Subject: Transfer pump for our coating and waste-water skids

Hello,

We build skids that move oils, paints, thin slurry and waste water between drums and tanks. Many stand in wet sheds with compressed air but no mains supply, so we need an air-operated double diaphragm pump. We would take about 4,000 a year. It is a middle-priced product: it has to be sound, but buyers do compare prices.

The pipework is fixed. Measured from the centre of the mounting pattern, the suction port faces forward, 28 mm above the base, with its face 41 mm out. The discharge port faces rearward, 304 mm up, also 41 mm out. Both are 1 inch NPT to ASME B1.20.1. The air hose comes to the rear and is 1/2 NPT. We stock spare 1 inch NPT silencers for the exhaust. Four M8 studs stand on 171 x 106 mm.

With its silencer on, the pump must fit in 290 mm width, 340 mm depth and 360 mm height. One fitter lifts it in, so please stay under 12.5 kg.

Our air line can reach 7.5 bar. We want 140 litres of water a minute with a flooded suction and an open outlet. Soft lumps of 5 mm must pass, and liquids reach 60 °C. The pump must prime itself from a drum beside it. Operators shut the outlet and walk away, so it must stall without harm and restart by itself wherever it stopped. Site fitters should be able to reach the air valves with hand tools without opening the liquid side.

We know you as a machining and assembly works that buys in its castings. You told us that you can't mould or form PTFE, and that your mill taps pipe threads only in slightly oversize holes. Please design around that.

Regards,
Skid purchasing

## Design

**Fitting 0.4 litre between fixed pipes**

The air line can reach 7.5 bar, so I rate the pump at 8.6 bar and size everything for that. The flow sets the displacement. At 0.4 L a stroke, 140 L/min takes 350 strokes a minute, which a light air valve can follow.

The pipes decide how those 0.4 L are shaped. With the suction at 28 mm and the discharge at 304 mm, and a flange and a ball valve at each end, about 215 mm of height is left for the chambers. A 20 mm stroke would need a rim about 240 mm across, which doesn't fit. A slim rim of 160 mm would need a stroke of nearly 80 mm and make the pump some 84 mm wider, well past 290 mm. I settle on a 199 mm rim and a 36 mm stroke. The diaphragm works at a mean radius of 60 mm, so π × 60.25² × 36 gives 0.41 L.

The rest follows from this. A centre housing carries an air bowl on each side, and one rod joins the two diaphragms. An outer chamber closes each side. A suction manifold with feet runs below and a discharge manifold above. The air valve sits in front and the air inlet behind.

**Pressure and the rod**

Pressure pushes a chamber off its rim with 0.86 MPa × π × 81² = 17.7 kN. Eight 5/16 inch screws share that, at 2.2 kN each. The 5 mm crown, curved to 158 mm radius, carries 0.86 × 158 / (2 × 5) = 14 MPa, which is low for die-cast aluminium. Bending at its shoulder and at the window to the passage comes on top and has yet to be calculated.

With no back pressure, the rod sees 0.86 × 11,400 mm² = 9.8 kN at the end of its stroke. A 1/2-20 stud tightened to 51 N m clamps with about 51 / (0.2 × 0.0127) = 20 kN, so the joint stays closed. That clamp force bears on a ring of only 126 mm² at the rod's end, about 159 MPa, for the life of the joint and in wet air. The same force on its thread holds the inner plate's hub in tension, where high-strength aluminium is prone to stress corrosion, so that plate is quenched and tempered 42CrMo4, zinc plated. The outer plate is solid forged 6061-T6, 12.5 mm thick at the root. A nitrile ring of 90 Shore A behind each inner plate stops the rod.

**Skins and balls**

PTFE would be the natural liquid-side skin, but we can't mould it. I use two skins: a 2.5 mm moulded thermoplastic elastomer diaphragm for strength, and a 1 mm FKM overlay against the liquid. Half-round beads seal and key both at the rim and at the centre. The fold is 44 mm long, and the straight line at full stroke is √(33.5² + 18²) = 38 mm, so the skins are never pulled taut.

Balls of 30 mm close on stainless seats that are alike on both faces and go in either way up. The seats' O-rings are FKM in an FEP sheath, since bare FKM fails in the thinners and EPDM in the oils. Ground PTFE balls can be bought, at 31 g each. Steel ones would weigh over 110 g and batter the cast fingers that stop them. With 10 mm of lift, the gap from ball to seat edge is √(14² + 15.75²) − 15 = 6 mm, enough for a 5 mm lump.

**Reversing from anywhere**

The simplest reversal lets the plates push the main valve directly. Its spool needs 12 mm of travel, and at mid-travel its lands cover supply and exhaust alike. A pump that crept to a halt there would stay halted. So the plates push only a small pilot spool, through two loose pins, and the pilot's air throws the main spool across with 0.86 × 490 mm² = 421 N.

The plate alone takes the pilot 3 mm past its middle before the rod's bumper touches. The pilot's exhausts open 0.75 mm past the middle, after the supply has changed sides, so no air blows through wherever the pilot rests. O-ring friction holds it between trips.

The main spool runs in a hardened stainless sleeve with 0.03 mm of clearance and no sliding seals. The whole air valve comes off the front with four screws. The pilot comes out at the rear under the inlet cap's four screws. Neither job opens the liquid side.

**Which pieces earn a die**

At 8,000 a year the chambers are worth a die. For that, the upright passage has flat sides that run back to the rim, and a slide from each flange forms its inside. The inlet cap and pilot body are die cast too. The manifolds have bores that turn corners, which no die core can leave, so they are sand cast on cores in A356. So are the housing and the valve body. All four castings are ordered in temper T6. End caps and outer plates are too thick for sound die castings and are forged.

Sleeves, spools, rod, pins and seats are turned, and the gaskets and rod bumpers are cut on steel-rule dies. Screws, studs, balls, bushes, U-cups, O-rings, clips and the silencer are bought. An outside shop drills and taps the three pipe threads that hold pressure.

**Putting it together**

1. Bushes, U-cups and actuator pins go into the housing.
2. The pilot valve and inlet cap stack on the rear, and the finished air valve goes on the front.
3. The rod slides in and takes a bumper at each end. Each diaphragm set is built on its stud and screwed into the rod, hexagon against hexagon, to 51 N m and on until the rim holes line up. These are 45° apart, so the clamp force that the last turn adds to the 20 kN must be worked out before release.
4. The chambers follow, with their flanges levelled on a flat plate.
5. The pump is turned over for the inlet balls, seats and suction manifold, then stood on its feet for the outlet side. The silencer goes on last.

**Against the brief**

- Size: met, 260 x 305 x 327 mm with the silencer, against 290 x 340 x 360 mm.
- Mass: met, 11.2 kg against 12.5 kg.
- Studs: met, with 8.5 mm slots on 171 x 106 mm.
- Port positions: met, 28 mm up at the front and 304 mm up at the rear, both faces 41 mm out.
- Pipe threads: met. Our mill needs pilot holes of 30 and 18.7 mm against the standard's 29.4 and 18.3, which would cut the crests 0.3 and 0.2 mm short. So the ports and the air inlet are tapped outside, from the standard's holes, at extra cost. Like other NPT joints, they take sealant. The exhaust hole is 30.5 mm and seals nothing, so we tap it ourselves.
- Pressure: to be tested. The sums above cover only the chambers' crowns, their screws and the studs, and the sand castings' threads count on T6. The manifolds, housing and valve body still need theirs at 8.6 bar.
- 140 L/min: to be tested. The tightest place is past the lifted inlet ball, about 360 mm² by estimate. There the liquid runs at 6.5 m/s and costs about 0.2 bar.
- 5 mm lumps: met, with 6 mm under the lifted ball.
- Priming, stall and restart: to be tested.
- 60 °C and the listed liquids: missed for paints thinned with ketones or esters, which attack the FKM skin; the rest to be tested on the chosen elastomer grades. Before release the overlays must be bought in moulded PTFE, at a higher price. PTFE doesn't spring back like rubber, so the grooves for its beads have to be worked out anew. The fold's tightest bend has a mean radius of 6.25 mm there, and rolling it flat strains a 1 mm skin by 0.5 / 6.25 = 8%, so the new skin's life has to be tested by then too. The model doesn't have it yet. Thinners can catch fire, so the skid has to earth the pump, with a strap on bare metal under one foot's nut.
- Access to the air valves: met, four screws each.
- Wet sheds: not shown. The screws are only zinc plated, and how long that lasts there is to be tested.
- Price: not costed, so open until the castings, dies, PTFE overlays and outside tapping are quoted.

Some weak spots remain. At a crawl the pump reverses 2.25 mm early at each end, so the stroke drops to 31.5 mm and about 0.36 L. FKM doesn't stand ketones, esters or amines, so that miss stays open, and the pump must not run on those liquids, until the skins change. Screw torque, not a metal stop, sets the squeeze on the skins, and it must be checked again after running in. The exhaust boss has only about 5 mm of wall, so the silencer goes no more than a turn past hand-tight. The suction manifold is heavy where the feet join it and may hold small voids, so I'll have the first castings sectioned there.

design.py (build123d, millimetres) builds the pieces and their assembly, and ends with product, the parts list, where each made piece names the folder of its shop programs. Its other words: bodies: what moves as one, the first standing still; joins: how the copies of a body hold; joints: a tree, each at 0 in the pose drawn; stops: copies that meet at the end of a range; followers: pushed along until they touch; order: each copy with the way it comes from, and how far; show: about six seconds of the product at work; pushed: stays until it is moved on; slings: cloth or cord fast to two bodies; yearly: how many are made in a year; spec: the ratings, loads, sizes and flows of such a product. Part 1 of 2:

FILE: design.py
"""Air-operated double diaphragm pump, 1 inch, with a bolted aluminium body."""
import math
from collections import namedtuple
from functools import cache

from build123d import *


def grid(u, v):
    return [(i * u, j * v) for i in (-1, 1) for j in (-1, 1)]


Thread = namedtuple("Thread", "d pitch drill taper", defaults=[None])
Screw = namedtuple("Screw", "thread length flats head")
UNC_1_4, UNC_5_16, UNC_3_8 = Thread(6.35, 1.27, 5.1), Thread(7.94, 1.411, 6.6), Thread(9.53, 1.588, 8)
UNF_1_2 = Thread(12.7, 1.27, 11.5)  # the stud
# 1/2 and 1 NPT to ASME B1.20.1, taper tapped until the gauge plane (21.22 and 33.23 across) lies at the face; drawn plain, at the mean diameter of the hand-tight length
NPT_1_2, NPT_1 = Thread(21, 1.814, 18.3, "1:16"), Thread(33, 2.209, 29.4, "1:16")  # the standard's pilot holes, drilled and tapped outside, since our mill needs 18.7 and 30
FLANGE_SCREW, RIM_SCREW = Screw(UNC_5_16, 25.4, 12.7, 5.2), Screw(UNC_5_16, 31.75, 12.7, 5.2)
VALVE_SCREW, CAP_SCREW = Screw(UNC_3_8, 25.4, 14.3, 6), Screw(UNC_1_4, 19.05, 11.1, 4)
INLET_SCREW = Screw(UNC_5_16, 44.45, 12.7, 5.2)
CLEAR = {UNC_1_4: 7, UNC_5_16: 8.8, UNC_3_8: 10.5, UNF_1_2: 13}
LOCK_WASHER_T, WASHER_T = 2, 1.6

DRAFT, WALL = 1, 4.5  # all castings
STOCK, DIE_STOCK, CORE_DRAFT = 2.5, 0.5, 2  # machining stock on sand and on die castings, and the taper of a die's cores
FORGE_STOCK, FORGE_DRAFT = 1.5, 3  # the end caps and outer plates are solid, too thick for a die casting
SLOPE, CORE_SLOPE = math.tan(math.radians(DRAFT)), math.tan(math.radians(CORE_DRAFT))

# Heights above the floor
SUCTION_Z, SUCTION_FACE_Z, AXIS_Z, DISCHARGE_Z = 28, 54, 160, 304
CHAMBER_TOP, SEAM = 111, 1.5
CHAMBER_BOTTOM = SUCTION_FACE_Z + SEAM - AXIS_Z
DISCHARGE_FACE_Z = AXIS_Z + CHAMBER_TOP + SEAM
DISCHARGE_AXIS = DISCHARGE_Z - DISCHARGE_FACE_Z

# Manifolds and their flanges
BALL_X, FLANGE_W, FLANGE_L, FLANGE_T, FLANGE_R = 98.5, 63, 76, 11, 8.5
FLANGE_HOLES = [(BALL_X + x, y) for x, y in grid(22.75, 29.25)]  # the two inner ones first
FLANGE_THREAD = 13.5
LAND_W, LAND_L, LAND_R = FLANGE_W - 2 * SEAM, FLANGE_L - 2 * SEAM, FLANGE_R - SEAM  # inside the seam the flanges close metal to metal
FLANGE_SPOT = 18  # flat screw seats on the drafted flanges
TUBE_R, DOME_R, DOME_Z = 17.75, 26.25, 19.5
BORE_R, POCKET_R, CAGE_H = 13, 21.5, 36
PORT_R, PORT_Y = 22, 41
PORT_THREAD = 27.5  # the tap's tip, with its gauge plane at the face: a pipe is hand-tight at 10.2
FOOT_X, FOOT_W, FOOT_L, FOOT_T, FOOT_HOLE = 81, 48, 127, 8, 20.5
SLOT_X, SLOT_Y, SLOT_W = 85.5, 53, 8.5

# Check valves
BALL_D, BALL_LIFT = 30, 10
SEAT_D, SEAT_T, SEAT_BORE, SEAT_MOUTH, SEAT_ANGLE = 56, 10, 24, 28, 30
SEAT_POCKET, SEAT_BELOW, SEAT_PLAY = 56.6, 6, 0.1
SEAT_ABOVE = SEAT_T + SEAT_PLAY - SEAT_BELOW - SEAM
SEAT_RING, SEAT_REBATE = (50, 2.5), 1.9
SEAT_CONE = (SEAT_MOUTH - SEAT_BORE) / 2 / math.tan(math.radians(SEAT_ANGLE))
BALL_REST = BALL_D / 2 / math.sin(math.radians(SEAT_ANGLE)) - SEAT_MOUTH / 2 / math.tan(math.radians(SEAT_ANGLE))
FINGER_R, FINGER_T, INLET_FINGER_T = 16.5, 5, 3.5  # thinner in the chamber, where the liquid passes between ball and lip

# Rims, diaphragms and rod; x from the middle of the pump
RIM_R, RIM_BACK, RIM_FACE, BOLT_R = 99.5, 54, 63.5, 88.5
DIAPHRAGM_T, OVERLAY_T, PINCH = 2.5, 1, 0.5  # the skins are squeezed by PINCH between the rims and between the plates
RIM_BEAD, HUB_BEAD, BEAD_W, BEAD_GROOVE = 81, 8.5, 3, 1  # half-round beads on both skins seal and key them, in grooves shallower than the beads
HUB_SEAT, RIM_POCKET = 2 * HUB_BEAD + BEAD_W, (RIM_BEAD + 3, RIM_R - 4)
DIAPHRAGM_X = RIM_FACE - PINCH
CHAMBER_FACE = DIAPHRAGM_X + DIAPHRAGM_T + OVERLAY_T
CHAMBER_BACK, BOSS_X, BOSS_SPOT, CROWN_X = 75.5, 82.5, 19.5, 113
RIM_PARTING = Plane.YZ.offset(CHAMBER_BACK - 1)
RIB_ANGLES, DRAIN_Z = (0, 45, 135, 180, 225, 315), -59.5
RIM_HOLES = [(BOLT_R * math.cos(a), BOLT_R * math.sin(a)) for a in (math.radians(22.5 + 45 * k) for k in range(8))]
MOUTH_R, STROKE = 76, 36  # 0.41 litres a stroke
FOLD_H, FOLD_R = 12, 8  # the fold is still a seventh slack at the ends of the stroke
MOUTH_EDGE, BOWL_ANGLE, DOME_ANGLE = 4, 63, 50  # the diaphragm rolls over a round edge on each side
WINDOW_R, WINDOW_W, WINDOW_EDGE, LIP_X = 59, 29, 3, 92  # a lip carries the dome's wall across each end of the passage, past the fold's reach
PLATE_R, PLATE_EDGE, OUTER_T, OUTER_ROOT, OUTER_H, OUTER_HEX = 44.5, 4, 6, 12.5, 20.5, 30  # solid, and thick at the root, for the stud's 20 kN and the fold's pull
OUTER_HUB, OUTER_FILLET = 23, 3  # the flat round the outer plate's hexagon, and the fillet at its foot
SPANNER_R, SPANNER_D, SPANNER_DEPTH = 32.5, 5, 3  # a pin spanner holds the inner plate
INNER_T, INNER_H, INNER_CONE = 5, 9, 28  # thick at the hub, for the stud's 51 N m and the full liquid pressure
ROD_D, ROD_PLAY, ROD_THREAD, STUD_L, STUD_IN = 20, 0.05, 22, 40, 13
ROD_END = RIM_FACE - INNER_H
BUMPER_D, BUMPER_T, BUMPER_SEAT = 44, 4, 45.5  # 90 Shore A; it fills its seat, and so stops the rod before the pilot runs out of travel
HUB_X = ROD_END - BUMPER_T - STROKE / 2
BUSH_D, BUSH_L, BUSH_FIT = 23, 20, 0.05  # pressed in on a stepped mandrel, which stops on the hub's face
CUP_D, CUP_H, CUP_GROOVE, CUP_WALL, CUP_LIP = 28, 5, 6, 2.5, 25  # the U-cup is folded in behind a lip, which the bush clears
CUP_X = HUB_X - CUP_WALL - CUP_GROOVE
BUSH_X = CUP_X - BUSH_L

# Centre housing
FRONT_Y, REAR_Y, BLOCK_Z, BLOCK_Y, BOWL_X = -43, 69, 69.5, 13, 31
BOWL_FLOOR = BOWL_X + WALL
HUB_FACE, PIN_FACE = 54, 22  # the hub and the pin's boss are cast with stock and faced, since the inner plate comes close to both
LUG_X, LUG_Z, EAR_R, EAR_ROOM, PAD_X = 31.5, 59.5, 10, 4, 29
PAD_ROOM = 1.5  # beside the gasket, so that the recess takes the valve's cast base at its widest
LUG_HOLES, LUG_THREAD = grid(LUG_X, LUG_Z), 14
REAR_W, REAR_H, REAR_T, REAR_R = 80, 102, 10, 12
REAR_HOLES = grid(27.5, 38)
TAG_HOLES, TAG_D, TAG_DEPTH = [(i * 27, y) for i in (-1, 1) for y in (-37, 8)], 2.5, 5
GASKET_T, GASKET_GAP = 1.5, 1.3  # as cut, and as clamped

# Air passages, as (x, z) on the valve faces
PORT_PITCH, AIR_D, CROSS_D, CROSS_Y, SIGNAL_D = 16, 11, 10, -27, 8
SUPPLY = [(0, s * 2 * PORT_PITCH) for s in (1, -1)]
WORK = [(0, s * PORT_PITCH) for s in (1, -1)]  # the upper one feeds the left bowl
SIGNAL = [(s * 13.5, s * 30) for s in (1, -1)]
SIGNAL_END = [(s * 6, s * 53.5) for s in (1, -1)]
WORK_DEPTH, CHANNEL_W, CHANNEL_DEPTH = 22, 5, 3
RELIEF, ENTRY, RAMP = 0.4, 0.5, 30  # ramps let O-rings and bushes into their bores, and the sleeves' rings past the bodies' ports

# Air valve
VALVE_Y, VALVE_END, NECK_R, LUG_Y, LUG_R, LUG_SPOT = -75, 76.5, 23, -57, 11.5, 20.5
VALVE_FACE = FRONT_Y - GASKET_GAP
WAIST_R, WAIST_Z, BAND_X, BAND_Z = 27, 38, 28.5, (11.5, 18.5)
CAP_W, CAP_T, CAP_FLANGE, CAP_THREAD = 51.5, 11, 8.5, 11
CAP_HOLES = grid(18, 18)
FRAME_W, FRAME_H, FRAME_Y, EXHAUST_Y, EXHAUST_R = 76, 98, -105, -114, 22
FRAME_HOLES, FRAME_HOLE_D, FRAME_HOLE_DEPTH = grid(25.5, 38), 3.5, 4
EXHAUST_THREAD, EXHAUST_SLOT = 14.5, (24, 10)
EXHAUST_NPT = NPT_1._replace(drill=30.5)  # this thread seals nothing, so our own mill taps it, in an oversize hole
VALVE_BORE, SLEEVE_D, SLEEVE_BORE, SLEEVE_HOLE, SLEEVE_HOLES = 35, 34.8, 25, 5, 6
STOP_Z, NOSE_D, NOSE_BORE, NOSE_HOLE, NOSE_HOLE_Z = 51, 32, 28.5, 3, 2.5  # each cap's nose locates the sleeve, and the bumper inside it stops the spool
SLEEVE_END = STOP_Z - 0.1
VALVE_RING, VALVE_GROOVE, GALLERY_D, GALLERY_W = (32, 1.8), 2.5, 29, 10
SLEEVE_PORTS = [k * PORT_PITCH for k in range(-2, 3)]
SLEEVE_RINGS = [(k + 0.5) * PORT_PITCH for k in range(-3, 3)]
VALVE_RELIEFS = {AIR_D + 0.2: SLEEVE_PORTS, CHANNEL_W + 0.2: [z for _, z in SIGNAL_END]}  # width: places
SPOOL_D, SPOOL_TRAVEL, SPOOL_WAIST, WAIST = 24.97, 12, 15, (3, 29)  # ground to match its sleeve
SPOOL_END = STOP_Z - SPOOL_TRAVEL / 2
STOP_D, STOP_T, STOP_PEG, PEG_HOLE, SPIGOT_RINGS = 27, 6, 10, 4, (8, 14)  # the bumper lies on the spigot's solid end, round its peg
NOSE_END = VALVE_END - STOP_Z
SPIGOT_L = NOSE_END - STOP_T
MUFFLER_D, MUFFLER_L, MUFFLER_HEX, MUFFLER_THREAD, MUFFLER_Y = 25.4, 66, 35, 18, -120  # it wedges in the taper, most of a turn past hand-tight

# Pilot valve, actuator pins and inlet cap
PILOT_Y, PILOT_X, PILOT_R, PILOT_T, PILOT_BORE, PILOT_PITCH = 40, 18, 12, 10, 16, 6.5
PILOT_POCKET, PILOT_WEB = 7, 7.5
PILOT_FACE = REAR_Y + GASKET_GAP
PILOT_BACK = PILOT_FACE + PILOT_T
LINER_D, LINER_BORE, LINER_FLANGE, LINER_END = 15.94, 10, 19, 20.5
LINER_RING, LINER_GROOVE, PILOT_RING, PILOT_GROOVE = (13.5, 1.5), 2, (6.9, 1.8), 2.15
LINER_PORTS = [k * PILOT_PITCH for k in range(-2, 3)]  # exhaust, signal, supply, signal, exhaust
LINER_HOLES = [(1, LINER_PORTS[::2], 8), (1.5, LINER_PORTS[1::2], 4)]  # size, places, count: those that the spool's rings cross are about half a cord wide
LINER_RINGS = [(k + 0.5) * PILOT_PITCH for k in range(-3, 3)]
PILOT_RELIEFS, PILOT_PORT, PORT_END = {2.5: LINER_PORTS}, 4, PILOT_BORE / 2 + 0.6  # only the drills' points break into the reliefs
PORT_SLANT = 9.5  # the signal ports lean outward, which leaves the gasket wide lands beside the supply
CLIP_D, CLIP_T, CLIP_GROOVE, CLIP_X = 15.2, 1, 1.1, PILOT_X + 0.2  # DIN 471, 16 x 1
SHUTTLE_D, SHUTTLE_TRAVEL, SHUTTLE_WAIST, SHUTTLE_LAND = 9.94, 8, 6.5, 1.9
OVERLAP = 0.75  # an exhaust opens, and the main spool shifts, only once the supply has changed sides: wherever the pilot is left, no air blows through
SHUTTLE_RINGS = [k * (2 * PILOT_PITCH - OVERLAP) for k in (-1, 0, 1)]
SHUTTLE_WAISTS, SHUTTLE_WAIST_L = [z / 2 for z in SHUTTLE_RINGS[::2]], SHUTTLE_RINGS[2] - 2 * SHUTTLE_LAND
SHUTTLE_END = LINER_END + SHUTTLE_TRAVEL / 2 + 0.5  # always proud of its sleeve, so that the valve lifts out between the pins
PIN_D, PIN_HEAD, PIN_HEAD_T, PIN_HOLE, PIN_RING = 4, 7.5, 1.5, 4.3, (4, 1.5)
CAVITY_W, CAVITY_H, CAVITY_R, CAVITY_Y = 2 * (SHUTTLE_END + PIN_HEAD_T) + SHUTTLE_TRAVEL, 29, 6, PILOT_Y - PILOT_R - 2
TRIP = 3  # the pilot is this far past its middle when the rod bumper touches; the rest of its travel lets the bumper give
PIN_L = RIM_FACE - INNER_T - STROKE / 2 - (SHUTTLE_END - TRIP)
PIN_BOSS_X, GUIDE_X, GUIDE_D, GUIDE_L, GUIDE_BORE, GLAND_D, GLAND_L = 39, 34.5, 12, 3, 4.1, 6.5, 2
INLET_FACE = PILOT_BACK + GASKET_GAP
INLET_T, INLET_Y, INLET_R, INLET_THREAD, INLET_DEPTH = 20.5, 119, 17, 23, 33
HOURGLASS, HOURGLASS_DEPTH = (3.5, 35), 12

X, Y, Z = Vector(1, 0, 0), Vector(0, 1, 0), Vector(0, 0, 1)
UP = (Align.CENTER, Align.CENTER, Align.MIN)
CHAMBER_FLANGES = [(Z, CHAMBER_TOP, SEAT_BELOW), (-Z, CHAMBER_BOTTOM, SEAT_ABOVE)]  # the way out, level, and depth of the seat's pocket


def turned(*profile, axis=Axis.Z):
    """A solid of revolution through corners (r, along) or (r, along, corner radius)."""
    with BuildPart() as solid:
        radial = Y if axis.direction == X else X
        with BuildSketch(Plane((0, 0, 0), x_dir=radial, z_dir=radial.cross(axis.direction))):
            outline(*profile)
        revolve(axis=axis)
    return solid.part


def outline(*corners):
    """Adds to the open sketch a polygon through corners (u, v) or (u, v, radius)."""
    face = Face(Wire.make_polygon([c[:2] for c in corners]))
    for u, v, radius in (c for c in corners if len(c) == 3):
        face = face.fillet_2d(radius, [face.vertices().sort_by_distance((u, v, 0))[0]])
    add(face)


def hole(d, depth, point=True):
    """A drilled hole from z = 0 down, with the drill's point or a flat floor."""
    return turned((0, 0), (d / 2, 0), (d / 2, -depth), (0, -depth - 0.3 * d * point))


def cored(d, depth, *radius):
    """A die's core pin from z = 0 down, which leaves stock in a hole of that size; its root is chamfered."""
    r = (d - DIE_STOCK) / 2
    return turned((0, DIE_STOCK), (r + 0.3, DIE_STOCK), (r, DIE_STOCK - 0.3), (r - depth * CORE_SLOPE, -depth, *radius), (0, -depth))


def pocket(depth, *corners, taper=CORE_DRAFT):
    """A die's core of that outline from z = 0 down, with a rounded floor."""
    with BuildPart() as core:
        with BuildSketch(Plane.XY.offset(DIE_STOCK)):
            outline(*corners)
        extrude(amount=depth + DIE_STOCK, dir=-Z, taper=taper)
        fillet(core.edges().group_by(Axis.Z)[0], 1)
    return core.part


def sector(r0, r1, half_angle, depth):
    """A die's core in the shape of a ring's sector, from z = 0 down."""
    with BuildPart() as core:
        with BuildSketch(Plane.XY.offset(DIE_STOCK)) as plan:
            Circle(r1)
            Circle(r0, mode=Mode.SUBTRACT)
            add(Face(Wire.make_polygon([(0, 0), *(Vector(2 * r1, 0).rotate(Axis.Z, s * half_angle) for s in (-1, 1))])), mode=Mode.INTERSECT)
            fillet(plan.vertices(), 2)
        extrude(amount=depth + DIE_STOCK, dir=-Z, taper=CORE_DRAFT)
        fillet(core.edges().group_by(Axis.Z)[0], 1)
    return core.part


def drill_depth(thread, depth):
    return depth + round(1.5 * thread.pitch + 0.3, 1)


def tapped(thread, depth, point=True):
    floor = -drill_depth(thread, depth)
    return turned((0, 0), (thread.d / 2, 0), (thread.d / 2, -depth), (thread.drill / 2, -depth), (thread.drill / 2, floor), (0, floor - 0.3 * thread.drill * point))


def placed(tool, out, level, places):
    """The tool on the face that looks along `out` at that level; places are the other two coordinates."""
    k = [abs(v) for v in out].index(1)
    return [Plane((*p[:k], level, *p[k:]), z_dir=out) * tool for p in places]


def sink(*where):
    """Cuts the placed tool into the open part."""
    add(placed(*where), mode=Mode.SUBTRACT)


def grooves(places, width, root, outside):
    """Turns grooves about z into the open part."""
    add([turned((root / 2, z - width / 2), (outside, z - width / 2), (outside, z + width / 2), (root / 2, z + width / 2)) for z in places], mode=Mode.SUBTRACT)


def reliefs(bore, table):
    """Shallow grooves with ramps, for a bore about z."""
    r, run = bore / 2, 2 * RELIEF / math.tan(math.radians(RAMP))
    return [turned((r - RELIEF, z - w / 2 - run), (r + RELIEF, z - w / 2), (r + RELIEF, z + w / 2), (r - RELIEF, z + w / 2 + run)) for w, places in table.items() for z in places]


def drafted(plane, reach, *corners):
    """A prism on the parting plane that narrows to both sides."""
    with BuildPart() as solid:
        with BuildSketch(plane):
            outline(*corners)
        extrude(amount=reach, both=True, taper=DRAFT)
    return solid.part


def span(u0, u1, v0, v1, *radius):
    return [(u0, v0, *radius), (u1, v0, *radius), (u1, v1, *radius), (u0, v1, *radius)]


def symmetric(*corners):
    """The corners of a right-hand side, and back along the left."""
    return [*corners, *((-u, *rest) for u, *rest in corners[::-1])]


def pair(feature):
    """A feature of the right-hand side, and the same on the left."""
    return [feature, Rot(Z=180) * feature]


def both_sides(places):
    return [*places, *((-x, y) for x, y in places)]


def slot(a, b):
    """Adds to the open sketch an air channel between two places."""
    add(SlotCenterPoint((Vector(a) + Vector(b)) / 2, b, CHANNEL_W, mode=Mode.PRIVATE))


def channel(a, b, level, depth):
    """A cored air channel between two places (x, z) of a face that looks along +y."""
    with BuildPart() as core:
        with BuildSketch(Plane.XZ.offset(-level - DIE_STOCK)):
            slot(a, b)
        extrude(amount=depth + DIE_STOCK, taper=CORE_DRAFT)
        fillet(core.edges().group_by(Axis.Y)[0], 1)
    return core.part


def hourglass():
    """The two lobes of the opening that splits the supply air and misses the signal channels."""
    w, h = HOURGLASS
    return [Face(Wire.make_polygon([(0, 0), (s * w, s * h), (-s * w, s * h)]).offset_2d(CHANNEL_W / 2)) for s in (1, -1)]


def domed(radius, z0, centre):
    """An upright cylinder with a half ball on top."""
    with BuildPart() as solid:
        with BuildSketch(Plane.XZ):
            with BuildLine():
                Polyline((0, centre + radius), (0, z0), (radius, z0), (radius, centre))
                RadiusArc((radius, centre), (0, centre + radius), -radius)
            make_face()
        revolve()
    return solid.part


def fingers(top, thickness=FINGER_T):
    """Three fingers that guide a ball and stop its lift; z = 0 is the flange face under it."""
    reach = SEAT_ABOVE - SEAT_PLAY + BALL_REST + BALL_LIFT + BALL_D / 2 * math.sqrt(2)
    tip, root = thickness / 2 - 0.5, thickness / 2 + 0.5
    with BuildPart() as finger:
        with BuildSketch(Plane.XZ):
            outline((FINGER_R + 0.5, -STOCK), (DOME_R, -STOCK), (DOME_R, top), (8.6, top), (9, reach - 9), (FINGER_R, reach - FINGER_R))
        extrude(amount=FINGER_T, both=True)
        with BuildSketch(Plane.YZ):
            outline((-tip, -STOCK), (tip, -STOCK), (root, top), (-root, top))
        extrude(amount=DOME_R, mode=Mode.INTERSECT)
    return [Rot(Z=a) * finger.part for a in (0, 120, 240)]


def manifold_flange(back, face):
    """The right-hand flange with its stock, drafted from y = 0."""
    way = math.copysign(1, face - back)
    with BuildPart() as flange:
        add(drafted(Plane.XZ, FLANGE_L / 2, *span(BALL_X - FLANGE_W / 2, BALL_X + FLANGE_W / 2, *sorted((back - way * 0.8, face + way * (SEAM + STOCK))))))
        fillet([e for e in flange.edges() if abs(e.center().Y) > FLANGE_L / 2 - 0.1 and e.length < 20], FLANGE_R)
        fillet([e for e in flange.edges() if abs(e.center().Z - back) < 1 and abs(e.center().Y) > 1], 1.2)
    return flange.part


def port_boss():
    return turned((0, -4), (PORT_R + 0.7, -4, 3.5), (PORT_R - 0.1, PORT_Y + STOCK), (0, PORT_Y + STOCK), axis=Axis.Y)


def port_bore():
    return turned((0, 0), (BORE_R - 0.5, 0), (BORE_R + 0.5, PORT_Y + 2 * STOCK), (0, PORT_Y + 2 * STOCK), axis=Axis.Y)


def seam():
    with BuildPart() as rebate:
        with BuildSketch():
            Rectangle(FLANGE_W + 2, FLANGE_L + 2)
            RectangleRounded(LAND_W, LAND_L, LAND_R, mode=Mode.SUBTRACT)
        extrude(amount=-SEAM)
    return rebate.part


def machine_manifold(face, out, seat, port_z, port_way):
    """Cuts lands, seams, seat pockets, screw holes and port into the open manifold."""
    land = face + out.Z * SEAM
    split(bisect_by=Plane((0, 0, land), z_dir=-out))
    sink(seam(), out, land, both_sides([(BALL_X, 0)]))
    sink(hole(SEAT_POCKET, SEAM + seat, False), out, land, both_sides([(BALL_X, 0)]))
    sink(hole(CLEAR[UNC_5_16], SEAM + FLANGE_T + 1), out, land, both_sides(FLANGE_HOLES))
    sink(hole(FLANGE_SPOT, 8, False), out, face - out.Z * FLANGE_T, both_sides(FLANGE_HOLES))
    sink(hole(2 * PORT_R + 2, 2 * STOCK, False), -port_way, port_way.Y * PORT_Y, [(0, port_z)])
    sink(tapped(NPT_1, PORT_THREAD, False), port_way, port_way.Y * PORT_Y, [(0, port_z)])
    sink(lead_in(NPT_1.d), port_way, port_way.Y * PORT_Y, [(0, port_z)])

def lead_in(d, size=1, angle=45):
    depth = size / math.tan(math.radians(angle))
    return turned((0, 0), (d / 2 + size, 0), (d / 2, -depth), (0, -depth))


def bead_groove():
    return turned(*span(RIM_BEAD - BEAD_W / 2, RIM_BEAD + BEAD_W / 2, -BEAD_GROOVE, 0))

@cache
def discharge_casting():
    dome = domed(DOME_R, FLANGE_T - 6, DOME_Z)
    skirt = turned((DOME_R - 2, FLANGE_T - 1), (DOME_R + 4, FLANGE_T - 1), (DOME_R + 4, FLANGE_T + 0.1), (DOME_R + 0.2, FLANGE_T + 0.6, 3.5), (DOME_R - 0.4, FLANGE_T + 6), (DOME_R - 2, FLANGE_T + 6))
    web = drafted(Plane.XZ, 10, *span(BALL_X - FLANGE_W / 2 + 1, BALL_X, FLANGE_T - 2, FLANGE_T + 8))
    with BuildPart() as body:
        with BuildSketch(Plane.XZ):
            with Locations((0, DISCHARGE_AXIS)):
                SlotCenterToCenter(2 * BALL_X, 2 * TUBE_R)
            split(bisect_by=Plane.XZ.offset(-DISCHARGE_AXIS))
        revolve(axis=Axis((0, 0, DISCHARGE_AXIS), X))
        add(Pos(Z=DISCHARGE_AXIS) * port_boss())
        fillet(body.edges(Select.NEW), 3)
        add(pair(Pos(BALL_X) * dome))
        fillet(body.edges(Select.NEW), 3)
        for feature in (manifold_flange(FLANGE_T, 0), Pos(BALL_X) * skirt, web):
            add(pair(feature))
    return body.part


@cache
def discharge_core():
    pocket, cage = domed(POCKET_R, -2 * STOCK, DOME_Z), fingers(DISCHARGE_AXIS + TUBE_R)
    with BuildPart() as core:
        with Locations((0, 0, DISCHARGE_AXIS)):
            Cylinder(BORE_R, 2 * BALL_X - 16, rotation=(0, 90, 0))
            add(port_bore())
        with PolarLocations(BALL_X, 2):
            add(pocket)
            add(cage, mode=Mode.SUBTRACT)
    return core.part


def make_discharge_manifold():
    with BuildPart() as manifold:
        add(discharge_casting())
        add(discharge_core(), mode=Mode.SUBTRACT)
        machine_manifold(0, -Z, SEAT_ABOVE, DISCHARGE_AXIS, Y)
    return manifold.part


def suction_tube(radius, top):
    with BuildPart() as tube:
        with BuildLine(Plane.XZ) as path:
            FilletPolyline((-BALL_X, top), (-BALL_X, SUCTION_Z), (BALL_X, SUCTION_Z), (BALL_X, top), radius=TUBE_R + 0.75)
        with BuildSketch(Plane((-BALL_X, 0, top))):
            Circle(radius)
        sweep(path=path.line)
    return tube.part


@cache
def suction_casting():
    with BuildPart() as foot:
        for y, half, inside, floor, rib, under in ((0, FOOT_W / 2, 16, FOOT_T + 1.2, 23, -STOCK - 0.4), (FOOT_L / 2, FOOT_W / 2 - 2.5, 17.2, FOOT_T, 13, 0.8 - STOCK)):
            with BuildSketch(Plane.XZ.offset(y)):
                outline((-half, under), (half, under), (half, rib, 1.5), (inside, rib, 1.5), (inside, floor, 3), (-inside, floor, 3), (-inside, rib, 1.5), (-half, rib, 1.5))
        loft(ruled=True)
        fillet([e for e in foot.faces().sort_by(Axis.Y)[0].edges() if e.center().Z > 0], 1.2)
        mirror(about=Plane.XZ)
        with BuildSketch(Plane.YZ):  # saddle under the tube
            outline((-21, FOOT_T - 1), (21, FOOT_T - 1), (21, FOOT_T + 0.4), (11, FOOT_T + 2, 5), (10, 19), (0, 21), (-10, 19), (-11, FOOT_T + 2, 5), (-21, FOOT_T + 0.4))
        extrude(amount=19, both=True)
    with BuildPart() as body:
        add(suction_tube(TUBE_R, SUCTION_FACE_Z - 2))
        add(Pos(Z=SUCTION_Z) * Rot(Z=180) * port_boss())
        fillet(body.edges(Select.NEW), 3)
        for feature in (manifold_flange(SUCTION_FACE_Z - FLANGE_T, SUCTION_FACE_Z), Pos(FOOT_X) * foot.part):
            add(pair(feature))
    return body.part


@cache
def suction_core():
    with BuildPart() as core:
        add(suction_tube(BORE_R, SUCTION_FACE_Z + 2 * STOCK))
        add(Pos(Z=SUCTION_Z) * Rot(Z=180) * port_bore())
    return core.part


def make_suction_manifold():
    with BuildPart() as manifold:
        add(suction_casting())
        add(suction_core(), mode=Mode.SUBTRACT)
        machine_manifold(SUCTION_FACE_Z, Z, SEAT_BELOW, SUCTION_Z, -Y)
        split(bisect_by=Plane.XY)
        sink(hole(FOOT_HOLE, 24, False), -Z, 0, both_sides(FLANGE_HOLES[:2]))  # for the inner screws and their socket
        with BuildSketch():
            with GridLocations(2 * SLOT_X, 2 * SLOT_Y + 20, 2, 2):
                SlotCenterToCenter(20, SLOT_W, rotation=90)
        extrude(amount=FOOT_T + 2, mode=Mode.SUBTRACT)
    return manifold.part


def upright(radius, z0, z1):
    """A round column on the balls' axis whose flat sides run back to the rim, so that it draws."""
    x, y = radius * math.sin(math.radians(DRAFT)), radius * math.cos(math.radians(DRAFT))
    back = y + (BALL_X + x - CHAMBER_BACK + 2) * SLOPE
    with BuildPart() as column:
        with BuildSketch(Plane.XY.offset(z0)):
            with BuildLine():
                Polyline((BALL_X + x, y), (CHAMBER_BACK - 2, back), (CHAMBER_BACK - 2, -back), (BALL_X + x, -y))
                ThreePointArc((BALL_X + x, -y), (BALL_X + radius, 0), (BALL_X + x, y))
            make_face()
        extrude(amount=z1 - z0, dir=Z)
    return column.part


def dome_line(inset, foot):
    """Draws the chamber's crown and shoulder, as (x, r), that far inside the skin."""
    crown = RadiusArc((CROWN_X - inset, 0), (CROWN_X - 5.7 - inset * 0.96, 42 - inset * 0.27), -158 + inset)
    return TangentArc(crown @ 1, foot, tangent=crown % 1)


def mouth_edges(part):
    return [e for e in part.edges().filter_by(GeomType.CIRCLE) if abs(e.radius - MOUTH_R) < 0.01]


def chamber_flange(back, face):
    """A flange with its stock, and the post that takes its inner screws."""
    way, x0, x1 = math.copysign(1, face - back), BALL_X - FLANGE_W / 2, BALL_X + FLANGE_W / 2
    wide, narrow = FLANGE_L / 2 + 0.2, FLANGE_L / 2 + 0.2 - FLANGE_W * SLOPE
    with BuildPart() as flange:
        with BuildSketch(Plane.XY.offset(face + way * DIE_STOCK)):
            outline((x0, -wide, FLANGE_R), (x1, -narrow, FLANGE_R), (x1, narrow, FLANGE_R), (x0, wide, FLANGE_R))
        extrude(amount=40, dir=-way * Z)
        plate = drafted(RIM_PARTING, 60, *span(-50, 50, *sorted((back - way * 0.5, face + way * 2))))
        post = drafted(RIM_PARTING, BOSS_X - CHAMBER_BACK + 0.6, *span(-45, 45, *sorted((way * 84, face - way * 5))))
        add(plate + post, mode=Mode.INTERSECT)
        fillet([e for e in flange.edges() if abs(e.center().Z - back) < 1 and e.center().X > BOSS_X + 3], 1.2)
    return flange.part


@cache
def chamber_casting():
    back = CHAMBER_BACK
    with BuildPart() as column:
        add(upright(DOME_R, CHAMBER_BOTTOM + 5, CHAMBER_BOTTOM + 38.5))
        fillet(column.edges().group_by(Axis.Z)[-1].sort_by(Axis.X)[1:], 20)
        add(upright(TUBE_R, CHAMBER_BOTTOM + 8, CHAMBER_TOP - 5))
        fillet([e for e in column.edges(Select.NEW) if e.center().X > back], 6)
    with BuildPart() as rib:
        with BuildSketch(Plane.XY.offset(-3)):
            outline((back - 0.5, 51), (back + 27, 51), (back + 22.5, 61, 20), (back + 4.5, 82.5, 6), (back + 4.5, 86.5), (back - 0.5, 86.5))
        extrude(amount=6)
        add(drafted(RIM_PARTING, 30, *span(0, 100, -2.1, 2.1)), mode=Mode.INTERSECT)
        fillet([e for e in rib.edges() if abs(e.center().Z) > 1 and e.center().X > back + 3 and 52 < e.center().Y < 86], 1.2)
    r = BOSS_SPOT / 2
    boss = turned((0, back - 2), (r + 1.2, back - 2), (r + 1.15, back + 0.2), (r + 0.35, back + 1, 2), (r + 0.2, BOSS_X - 0.6, 1.5), (r - 1, BOSS_X + 0.3), (r - 1.2, BOSS_X + 1.5), (0, BOSS_X + 1.5), axis=Axis.X)
    with BuildPart() as body:
        with BuildSketch() as section:
            with BuildLine():
                dome_line(0, (back, 72))
                Polyline((back, 72), (back, RIM_R + 12), (CHAMBER_FACE - DIE_STOCK, RIM_R + 12), (CHAMBER_FACE - DIE_STOCK, 0), (CROWN_X, 0))
            make_face()
            fillet(section.vertices().sort_by_distance((back, 72, 0))[0], 5)
        revolve(axis=Axis.X)
        add(column.part)
        fillet([e for e in body.edges(Select.NEW) if abs(e.center().Z) < 98], 2.5)
        add(turned((RIM_R - 0.3, back - 14), (RIM_R, back - 0.6, 1), (RIM_R - 3.6, back + 3), (RIM_R + 20, back + 3), (RIM_R + 20, back - 14), axis=Axis.X), mode=Mode.SUBTRACT)  # the rim's edge
        add([chamber_flange(CHAMBER_TOP - FLANGE_T, CHAMBER_TOP), chamber_flange(CHAMBER_BOTTOM + FLANGE_T, CHAMBER_BOTTOM)])
        fillet([e for e in body.edges(Select.NEW) if e.center().X > BOSS_X + 3], 3)
        add(turned((82, back - 2), (84.3, back + 0.3, 2), (84.6, back + 5, 1.5), (88.6, back + 5, 1.5), (88.9, back + 0.3, 2), (91.2, back - 2), axis=Axis.X))
        add([Pos(0, y, z) * boss for y, z in RIM_HOLES])
        add([Rot(X=a) * rib.part for a in RIB_ANGLES])
        add(Pos(Z=DRAIN_Z) * turned((0, BALL_X), (11, BALL_X), (10.3, 120, 2), (0, 120), axis=Axis.X))  # drain boss, left blind
        fillet(body.edges(Select.NEW), 1.5)
        sink(turned((0, 0), (r, 0), (r + 40 * SLOPE, 40), (0, 40)), X, BOSS_X, RIM_HOLES)  # the screws' seats, with room for a socket
    return body.part


def chamber_cores():
    """The inside of the dome, its window to the passage with rounded edges, and pockets that thin the rim outside its bead."""
    foot = (CHAMBER_FACE + 10 * math.tan(math.radians(DOME_ANGLE)), MOUTH_R - 10)
    with BuildPart() as window:
        with BuildSketch(Plane.YZ.offset(LIP_X - 7)) as plan:
            Circle(WINDOW_R)
            Rectangle(WINDOW_W, 3 * WINDOW_R, mode=Mode.INTERSECT)
            fillet(plan.vertices(), 5)
        extrude(amount=14, taper=DRAFT)
        fillet(window.edges().group_by(Axis.X)[-1], 1)
    with BuildPart() as dome:
        with BuildSketch() as section:
            with BuildLine():
                dome_line(WALL + 0.5, foot)
                Polyline(foot, (CHAMBER_FACE, MOUTH_R), (CHAMBER_FACE - 2, MOUTH_R + 0.5), (CHAMBER_FACE - 2, 0), (CROWN_X - WALL - 0.5, 0))
            make_face()
            fillet(section.vertices().sort_by_distance((*foot, 0))[0], 2 * MOUTH_EDGE)
        revolve(axis=Axis.X)
        add(window.part)
        fillet(dome.edges(Select.NEW), WINDOW_EDGE)
    rim, column = Plane((CHAMBER_FACE, 0, 0), x_dir=Z, z_dir=-X), (0, 180)
    pockets = [(sector(*RIM_POCKET, 14.5, 5.5), column), (sector(*RIM_POCKET, 17.5, 4), (45, 90, 135, 225, 270, 315))]
    return [dome.part, *(rim * Rot(Z=a) * core for core, angles in pockets for a in angles)]


def flange_cores(out, level):
    """Pins and slots that thin a chamber's flange round its seat pocket."""
    side = pocket(FLANGE_T - WALL, (-15.5, 35, 1.5), (-15.5, 26, 1.5), (0, 32, 25), (15.5, 26, 1.5), (15.5, 35, 1.5))
    spots = [(BALL_X + x, y) for x, y in grid(26, 20)]
    pins = [(cored(6, 25, 1), spots[:2]), (cored(6, FLANGE_T - WALL, 1), spots[2:]), (cored(UNC_5_16.drill, abs(level) - BOLT_R - 0.5), FLANGE_HOLES[:2])]
    pins.append((cored(5.5, abs(level) - MOUTH_R, 0.5), [(BALL_X + x, y) for x, y in grid(27, 17.5)[:2]]))  # they run into the pins beside them, and thin the root of the lip
    return [*(Plane((BALL_X, 0, level), x_dir=s * X, z_dir=out) * side for s in (1, -1)), *(pin for tool, places in pins for pin in placed(tool, out, level, places))]


@cache
def chamber_slides():
    """The upright passage, which narrows downward, and the ball's cage under it; both reach toward the rim, behind the lips."""
    r, back, top, axis = BORE_R + 0.8, -23, CHAMBER_TOP + 1 - CHAMBER_BOTTOM, -CHAMBER_BOTTOM
    lip, tip, root = LIP_X - BALL_X, WINDOW_R + 4, MOUTH_R - 3  # the back of a lip slopes from its tip to the rim
    with BuildPart() as passage:
        with BuildSketch(Plane((0, 0, top), x_dir=X, z_dir=-Z)):
            outline((r + 0.3, r, r - 0.1), (back, r, 6), (back, -r, 6), (r + 0.3, -r, r - 0.1))
        extrude(amount=top - CAGE_H, taper=0.55)
        with BuildSketch(Plane.XZ):
            outline((back - 1, axis + root), (lip - 0.1, axis + tip, 1), (lip, axis + WINDOW_R), (lip, axis - WINDOW_R), (lip + 0.2, CAGE_H - 1), (back - 1, CAGE_H - 1))
        extrude(amount=DOME_R, both=True, mode=Mode.SUBTRACT)
    with BuildPart() as room:
        add(turned((0, -1), (POCKET_R + 0.5, -1), (POCKET_R - 0.7, CAGE_H + 3.5, 19), (0, CAGE_H + 3.5)))
        add(Rot(X=180) * pocket(axis - tip + 2, (0, 20.3, 1.5), (-15, 20.3, 6), (back, 10, 6), (back, -10, 6), (-15, -20.3, 6), (0, -20.3, 1.5), taper=DRAFT))
        with BuildSketch(Plane.YZ):
            outline(*symmetric((POCKET_R + 1, -1), (POCKET_R - 2.5, CAGE_H - 7.5), (BORE_R - 0.5, CAGE_H), (BORE_R - 3, axis - WINDOW_R)))  # a full wall behind the seats of the two lowest screws
        extrude(amount=DOME_R, both=True, mode=Mode.INTERSECT)
        with BuildSketch(Plane.XZ):
            outline((back - 1, -1), (DOME_R, -1), (DOME_R, CAGE_H), (lip + 0.5, CAGE_H), (lip + 0.5, axis - tip), (back - 1, axis - root))
        extrude(amount=DOME_R, both=True, mode=Mode.INTERSECT)
        add([*fingers(axis - WINDOW_R, INLET_FINGER_T), passage.part], mode=Mode.SUBTRACT)
    return [[Pos(BALL_X, 0, CHAMBER_BOTTOM) * core, *flange_cores(out, level)] for core, (out, level, _) in zip((passage.part, room.part), CHAMBER_FLANGES)]


def make_chamber():
    upper, lower = chamber_slides()
    with BuildPart() as chamber:
        add(chamber_casting())
        add(chamber_cores() + upper + lower, mode=Mode.SUBTRACT)
        split(bisect_by=Plane.YZ.offset(CHAMBER_FACE))
        fillet(mouth_edges(chamber), MOUTH_EDGE)
        sink(bead_groove(), -X, CHAMBER_FACE, [(0, 0)])
        for out, face, seat in CHAMBER_FLANGES:
            split(bisect_by=Plane((0, 0, face), z_dir=-out))
            sink(hole(SEAT_POCKET, seat, False), out, face, [(BALL_X, 0)])
            sink(tapped(UNC_5_16, FLANGE_THREAD), out, face, FLANGE_HOLES[:2])
            sink(hole(UNC_5_16.d, FLANGE_T + 1, False), out, face, FLANGE_HOLES[2:])
        sink(hole(CLEAR[UNC_5_16], 20), X, BOSS_X, RIM_HOLES)
    return chamber.part


def valve_face(side=0, more=0):
    """Adds to the open sketch the outline that housing, gasket and valve share."""
    Rectangle(2 * (PAD_X + side), 2 * LUG_Z)
    with Locations((0, LUG_Z), (0, -LUG_Z)):
        SlotCenterToCenter(2 * LUG_X, 2 * (EAR_R + more))


def rounded_bar(half, y0, y1, height, radius):
    """A block along y with rounded long edges, drafted from z = 0."""
    with BuildPart() as bar:
        add(drafted(Plane.XY, height, *span(-half, half, y0, y1)))
        fillet([e for e in bar.edges() if abs(e.center().Z) > height - 0.1 and abs(e.center().X) > 1], radius)
    return bar.part


@cache
def housing_casting():
    with BuildPart() as bowl:
        add(turned((0, BOWL_X - 5), (49, BOWL_X - 5), (76.5, RIM_BACK - 2.6, 12), (RIM_R - 8, RIM_BACK + 1.5), (0, RIM_BACK + 1.5), axis=Axis.X))
        add(drafted(Plane.XY, 110, *span(BOWL_X - 0.3, 100, -110, 110)), mode=Mode.INTERSECT)
        with BuildPart():
            add(turned(*span(0, RIM_R, 0, 100), axis=Axis.X))
            add(drafted(Plane.XY, 110, *span(RIM_BACK - 1.2, RIM_FACE + STOCK + 0.4, -110, 110)), mode=Mode.INTERSECT)
    with BuildPart() as pocket:
        with BuildSketch(Plane.XY.offset(BLOCK_Z + 1)):
            outline((-23, -36.5, 6), (23, -36.5, 6), (23, -10, 6), (7, -10, 8), (7, 5, 6), (-7, 5, 6), (-7, -10, 8), (-23, -10, 6))
        extrude(amount=-21, taper=2)
        fillet(pocket.edges().group_by(Axis.Z)[0], 4.5)
    with BuildPart() as body:
        add(rounded_bar(LUG_X + EAR_R + 1.5, FRONT_Y - STOCK - 0.4, BLOCK_Y + 1.2, BLOCK_Z, EAR_R))
        add([pocket.part, Rot(Y=180) * pocket.part], mode=Mode.SUBTRACT)
        fillet([e for e in body.edges(Select.NEW) if abs(e.center().Z) > BLOCK_Z - 0.1], 1.2)
        add(rounded_bar(REAR_W / 2 + 0.7, REAR_Y - REAR_T - 0.7, REAR_Y + STOCK, REAR_H / 2, REAR_R))
        add(rounded_bar(22, 0, REAR_Y - 2, 42, 10))  # round the air passages
        add(rounded_bar(BOWL_X + 7, 0, REAR_Y - 3, 26, 4))  # round the pilot's cavity
        add(pair(bowl.part))
    return body.part


@cache
def housing_bowl():
    """The right-hand air bowl, with a boss for the actuator pin and stock on boss and hub."""
    with BuildPart() as core:
        hub = [(0, BOWL_FLOOR + STOCK), (HUB_FACE / 2 - 2, BOWL_FLOOR + STOCK), (HUB_FACE / 2 - 1, BOWL_FLOOR)]
        add(turned(*hub, (52, BOWL_FLOOR, 5), (MOUTH_R - 3, RIM_FACE - 3 * math.tan(math.radians(BOWL_ANGLE)), 8), (MOUTH_R, RIM_FACE), (MOUTH_R + 0.5, RIM_FACE + 4 * STOCK), (0, RIM_FACE + 4 * STOCK), axis=Axis.X))
        add(Pos(Y=PILOT_Y) * turned((0, BOWL_FLOOR - 1), (12, BOWL_FLOOR - 1), (9.5, PIN_BOSS_X), (9, PIN_BOSS_X + STOCK), (0, PIN_BOSS_X + STOCK), axis=Axis.X), mode=Mode.SUBTRACT)
    return core.part

def make_housing():
    with BuildPart() as housing:
        add(housing_casting())
        add([housing_bowl(), Rot(Y=180) * housing_bowl()], mode=Mode.SUBTRACT)
        for s in (1, -1):
            split(bisect_by=Plane((s * RIM_FACE, 0, 0), z_dir=-s * X))
            sink(bead_groove(), s * X, s * RIM_FACE, [(0, 0)])
            sink(hole(PIN_FACE, 2 * STOCK, False), -s * X, s * PIN_BOSS_X, [(PILOT_Y, 0)])
            sink(hole(HUB_FACE, 2 * STOCK, False), -s * X, s * BOWL_FLOOR, [(0, 0)])
            sink(hole(BUMPER_SEAT, 5, False), -s * X, s * HUB_X, [(0, 0)])
            sink(hole(CUP_LIP, CUP_WALL, False), s * X, s * HUB_X, [(0, 0)])
            sink(lead_in(BUSH_D, ENTRY, RAMP), s * X, s * CUP_X, [(0, 0)])
            sink(hole(CUP_D, CUP_GROOVE, False), -s * X, s * CUP_X, [(0, 0)])
            sink(hole(UNC_5_16.d, 11, False), s * X, s * RIM_FACE, RIM_HOLES)
            sink(hole(GUIDE_D, 10, False), -s * X, s * GUIDE_X, [(PILOT_Y, 0)])
            sink(hole(GLAND_D, GLAND_L, False), s * X, s * GUIDE_X, [(PILOT_Y, 0)])
            sink(hole(CROSS_D, RIM_FACE), s * X, s * RIM_FACE, [(CROSS_Y, -s * PORT_PITCH)])
        fillet(mouth_edges(housing), MOUTH_EDGE)
        sink(hole(BUSH_D, 2 * HUB_X, False), X, HUB_X, [(0, 0)])
        sink(hole(CUP_D, CUP_GROOVE, False), X, CUP_GROOVE / 2, [(0, 0)])  # takes the pilot's spent air round the rod
        sink(hole(PIN_HOLE, 2 * GUIDE_X, False), X, GUIDE_X, [(PILOT_Y, 0)])
        with BuildSketch(Plane.XZ.offset(-FRONT_Y)):
            valve_face(PAD_ROOM, EAR_ROOM)
        extrude(amount=20, mode=Mode.SUBTRACT)
        with BuildSketch(Plane.XZ.offset(-REAR_Y)):
            Rectangle(REAR_W + 3, REAR_H + 3)
        extrude(amount=-2 * STOCK, mode=Mode.SUBTRACT)
        with BuildSketch(Plane.XZ.offset(-REAR_Y)):
            RectangleRounded(CAVITY_W, CAVITY_H, CAVITY_R)
        extrude(amount=REAR_Y - CAVITY_Y, mode=Mode.SUBTRACT)
        sink(hole(AIR_D, REAR_Y - FRONT_Y), -Y, FRONT_Y, SUPPLY)
        sink(hole(SIGNAL_D, REAR_Y - FRONT_Y), -Y, FRONT_Y, [*SIGNAL, (0, 0)])  # the middle one vents the pilot's cavity
        sink(hole(AIR_D, WORK_DEPTH), -Y, FRONT_Y, WORK)
        sink(tapped(UNC_3_8, LUG_THREAD), -Y, FRONT_Y, LUG_HOLES)
        sink(hole(UNC_5_16.d, REAR_T + 1, False), Y, REAR_Y, REAR_HOLES)
        sink(hole(TAG_D, TAG_DEPTH), Z, BLOCK_Z, TAG_HOLES)  # for a rating plate, which is left off
    return housing.part


def valve_barrel():
    """Round in front and flat at the sides, with a waist round the ports that blends into two necks."""
    end, shoulder = VALVE_END - 2, [(WAIST_R, WAIST_Z - 1, 2.5), (NECK_R, WAIST_Z + 1, 2.5)]
    with BuildPart() as barrel:
        with BuildSketch(Plane.XZ.offset(-VALVE_Y)):
            outline((0, -end), (NECK_R, -end), *((r, -z, blend) for r, z, blend in shoulder[::-1]), *shoulder, (NECK_R, end), (0, end))
        revolve(axis=Axis((0, VALVE_Y, 0), -Z), revolution_arc=180)
        extrude(barrel.faces().sort_by(Axis.Y)[-1], NECK_R)
    return barrel.part


def valve_base():
    """The mounting plate with its four lugs."""
    tip, root, end = LUG_R - 0.2, LUG_R + 0.6, LUG_X + LUG_R
    with BuildPart() as lugs:
        with BuildSketch(Plane.XZ.offset(-VALVE_FACE - 2 * STOCK)):
            with Locations((0, LUG_Z), (0, -LUG_Z)):
                outline((0, -root), (end, -tip, tip - 0.3), (end, tip, tip - 0.3), (0, root), (-end, tip, tip - 0.3), (-end, -tip, tip - 0.3))
            Rectangle(2 * PAD_X + 1, 2 * LUG_Z)
        extrude(amount=30)
    with BuildPart() as base:
        add(lugs.part & drafted(Plane.YZ, 50, *span(LUG_Y - 1.1, VALVE_FACE + STOCK, -90, 90)))
        fillet([e for e in base.edges() if e.center().Y < LUG_Y and abs(e.center().X) > 1], 1.2)
    return base.part


def valve_frame():
    """The front plate, which thickens toward the barrel."""
    half = FRAME_W / 2
    with BuildPart() as frame:
        with BuildSketch():
            outline(*symmetric((half, FRAME_Y), (half, FRAME_Y + 8.5), (12, FRAME_Y + 15.5)))
        extrude(amount=FRAME_H, both=True)
        add(drafted(Plane.YZ, 40, *span(-130, -80, -FRAME_H / 2 - 0.6, FRAME_H / 2 + 0.6)), mode=Mode.INTERSECT)
        fillet([e for e in frame.edges() if abs(e.center().X) > 15], 1.2)
    return frame.part


def valve_pockets():
    """The four pockets in the frame, which run in under the exhaust boss."""
    corners = [(2.5, 9.5, 2), (26.5, 9.5, 2), (26.5, 24, 3), (12, 38.5, 3), (2.5, 38.5, 2)]
    return [Plane((0, FRAME_Y, 0), x_dir=X, z_dir=-Y) * pocket(4, *((i * x, j * z, r) for x, z, r in corners[::i * j]), taper=8) for i, j in grid(1, 1)]


@cache
def valve_casting():
    """Drafted from x = 0; a core shapes the frame's front."""
    under, face = VALVE_END - CAP_FLANGE, Plane.XZ.offset(-FRAME_Y)
    with BuildPart() as flange:
        add(drafted(Plane.YZ, CAP_W / 2, *span(VALVE_Y - CAP_W / 2 - 0.3, VALVE_Y + CAP_W / 2 + 0.3, under - 0.3, VALVE_END + STOCK)))
        fillet([e for e in flange.edges() if abs(e.center().X) > CAP_W / 2 - 0.1 and e.length < 20], 2)
    with BuildPart() as band:  # it flares toward the frame, round the corner of the panel under it
        with BuildSketch(Plane.YZ):
            low, high = BAND_Z
            outline((LUG_Y + 5, low), (LUG_Y + 5, high), (VALVE_Y - 5, high, 25), (FRAME_Y + 7, high + 9.5), (FRAME_Y + 7, low - 30), (VALVE_Y - 9, low, 14))
        extrude(amount=BAND_X, both=True, taper=DRAFT)
        fillet([e for e in band.edges() if abs(e.center().X) > BAND_X - 0.1 and FRAME_Y + 8 < e.center().Y < LUG_Y + 4], 1)
    with BuildPart() as gusset:  # the screw's seat leaves one on each side of a lug
        with BuildSketch():
            outline(*symmetric((NECK_R - 0.6, LUG_Y - 14), (NECK_R + 0.3, LUG_Y - 9, 4), (LUG_X + 2.5, LUG_Y + 1)))
        extrude(amount=VALVE_END)
        with BuildSketch(Plane.XZ):
            low, high = LUG_Z - LUG_R, LUG_Z + LUG_R
            outline(*symmetric((NECK_R - 0.5, low - 4), (NECK_R + 0.4, low - 0.3, 2), (LUG_X + 4, low + 0.9), (LUG_X + 4, high - 0.9), (NECK_R - 0.5, high - 0.2)))
        extrude(amount=-FRAME_Y, mode=Mode.INTERSECT)
    with BuildPart() as lip:
        with BuildSketch(face):
            RectangleRounded(FRAME_W - 5, FRAME_H - 4, 2)
        extrude(amount=4, taper=3)
        with BuildSketch(face):
            RectangleRounded(FRAME_W - 13.5, FRAME_H - 12.5, 1.5)
        extrude(amount=4, taper=-3, mode=Mode.SUBTRACT)
        fillet(lip.edges().group_by(Axis.Y)[0], 1)
    boss = turned((0, FRAME_Y + 6), (EXHAUST_R + 0.3, FRAME_Y + 6), (EXHAUST_R - 0.3, EXHAUST_Y + 0.4, 2), (EXHAUST_R - 2.4, EXHAUST_Y - 0.5), (EXHAUST_R - 2.6, EXHAUST_Y - STOCK), (0, EXHAUST_Y - STOCK), axis=Axis.Y)
    base, frame, pockets = valve_base(), valve_frame(), valve_pockets()
    with BuildPart() as body:
        add([valve_barrel(), flange.part, Rot(Y=180) * flange.part])
        fillet([e for e in body.edges(Select.NEW) if abs(e.center().Z) < under + 1 and e.center().Y < LUG_Y], 2.2)
        add(frame)
        fillet(body.edges(Select.NEW), 2.5)
        add(base)
        fillet([e for e in body.edges(Select.NEW) if abs(e.center().Z) < LUG_Z and e.center().Y < LUG_Y], 2.5)
        add([gusset.part, Rot(Y=180) * gusset.part])
        add(band.part)
        fillet(body.edges(Select.NEW), 1)
        add(pockets, mode=Mode.SUBTRACT)
        fillet([e for e in body.edges(Select.NEW) if e.center().Y < FRAME_Y + 0.1], 1.2)
        add(boss)
        fillet(body.edges(Select.NEW), 1)
        add(lip.part)
    return body.part


def make_valve_body():
    with BuildPart() as body:
        add(valve_casting())
        for point, inward in (((0, VALVE_FACE, 0), -Y), ((0, EXHAUST_Y, 0), Y), ((0, 0, VALVE_END), -Z), ((0, 0, -VALVE_END), Z)):
            split(bisect_by=Plane(point, z_dir=inward))
        sink(hole(VALVE_BORE, 2 * VALVE_END), Z, VALVE_END, [(0, VALVE_Y)])
        add([Pos(Y=VALVE_Y) * relief for relief in reliefs(VALVE_BORE, VALVE_RELIEFS)], mode=Mode.SUBTRACT)
        for s in (1, -1):
            sink(lead_in(VALVE_BORE), s * Z, s * VALVE_END, [(0, VALVE_Y)])
            sink(hole(UNC_1_4.d, CAP_THREAD + 2, False), s * Z, s * VALVE_END, [(x, VALVE_Y + y) for x, y in CAP_HOLES if y < 0])
            sink(tapped(UNC_1_4, CAP_THREAD), s * Z, s * VALVE_END, [(x, VALVE_Y + y) for x, y in CAP_HOLES if y > 0])
        sink(hole(LUG_SPOT, 40, False), Y, LUG_Y, LUG_HOLES)
        sink(hole(CLEAR[UNC_3_8], 14), Y, VALVE_FACE, LUG_HOLES)
        sink(hole(AIR_D, 20), Y, VALVE_FACE, SUPPLY + WORK)
        sink(hole(CHANNEL_W, 20), Y, VALVE_FACE, [*SIGNAL_END, (0, 0)])
        with BuildSketch(Plane.XZ.offset(-VALVE_FACE)):
            for a, b in zip(SIGNAL, SIGNAL_END):
                slot(a, b)
        extrude(amount=CHANNEL_DEPTH, mode=Mode.SUBTRACT)
        sink(tapped(EXHAUST_NPT, EXHAUST_THREAD, False), -Y, EXHAUST_Y, [(0, 0)])
        sink(lead_in(NPT_1.d), -Y, EXHAUST_Y, [(0, 0)])
        with BuildSketch(Plane.XZ.offset(-VALVE_Y)):
            SlotOverall(*EXHAUST_SLOT)
        extrude(amount=25, mode=Mode.SUBTRACT)
        sink(hole(FRAME_HOLE_D, FRAME_HOLE_DEPTH), -Y, FRAME_Y, FRAME_HOLES)
    return body.part


def end_cap_plate():
    with BuildPart() as plate:
        with BuildSketch(Plane.XY.offset(-FORGE_STOCK)):
            RectangleRounded(CAP_W, CAP_W, 2)
        extrude(amount=CAP_T + FORGE_STOCK, taper=1.5)
        fillet(plate.edges().group_by(Axis.Z)[-1], 1.2)
    return plate.part


SPIGOT_PROFILE = [(NOSE_D / 2, -NOSE_END), (NOSE_D / 2, -SPIGOT_L), (SLEEVE_D / 2, 2 - SPIGOT_L), (SLEEVE_D / 2, 0)]


def make_end_cap():
    with BuildPart() as cap:
        add(end_cap_plate())
        split(bisect_by=Plane.XY)
        add(turned((0, -NOSE_END), *SPIGOT_PROFILE, (0, 0)))
        grooves([-z for z in SPIGOT_RINGS], VALVE_GROOVE, VALVE_RING[0], SLEEVE_D)
        sink(hole(NOSE_BORE, STOP_T, False), -Z, -NOSE_END, [(0, 0)])
        cross_holes(NOSE_HOLE, [NOSE_HOLE_Z - NOSE_END], 4, NOSE_D)  # pilot air enters here
        sink(hole(STOP_PEG, PEG_HOLE, False), -Z, -SPIGOT_L, [(0, 0)])
        sink(hole(CLEAR[UNC_1_4], CAP_T), Z, CAP_T, CAP_HOLES)
    return cap.part


def barrel(d, z0, z1, edge, bore=0):
    """The corners of a round piece with chamfered ends."""
    return [(bore / 2, z0), (d / 2 - edge, z0), (d / 2, z0 + edge), (d / 2, z1 - edge), (d / 2 - edge, z1), (bore / 2, z1)]


def cross_holes(d, places, count, outside):
    add([Pos(Z=z) * Rot(Z=360 / count * k) * Pos(outside / 2) * Rot(Y=90) * hole(d, outside / 2 - d, False) for z in places for k in range(count)], mode=Mode.SUBTRACT)


def make_sleeve():
    with BuildPart() as sleeve:
        add(turned(*barrel(SLEEVE_D, -SLEEVE_END, SLEEVE_END, 1, SLEEVE_BORE)))
        grooves(SLEEVE_RINGS, VALVE_GROOVE, VALVE_RING[0], SLEEVE_D)
        grooves(SLEEVE_PORTS, GALLERY_W, GALLERY_D, SLEEVE_D)
        cross_holes(SLEEVE_HOLE, SLEEVE_PORTS, SLEEVE_HOLES, SLEEVE_D)
    return sleeve.part


def make_spool():
    with BuildPart() as spool:
        add(turned(*barrel(SPOOL_D, -SPOOL_END, SPOOL_END, 0.5)))
        grooves([s * sum(WAIST) / 2 for s in (1, -1)], WAIST[1] - WAIST[0], SPOOL_WAIST, SPOOL_D)
    return spool.part
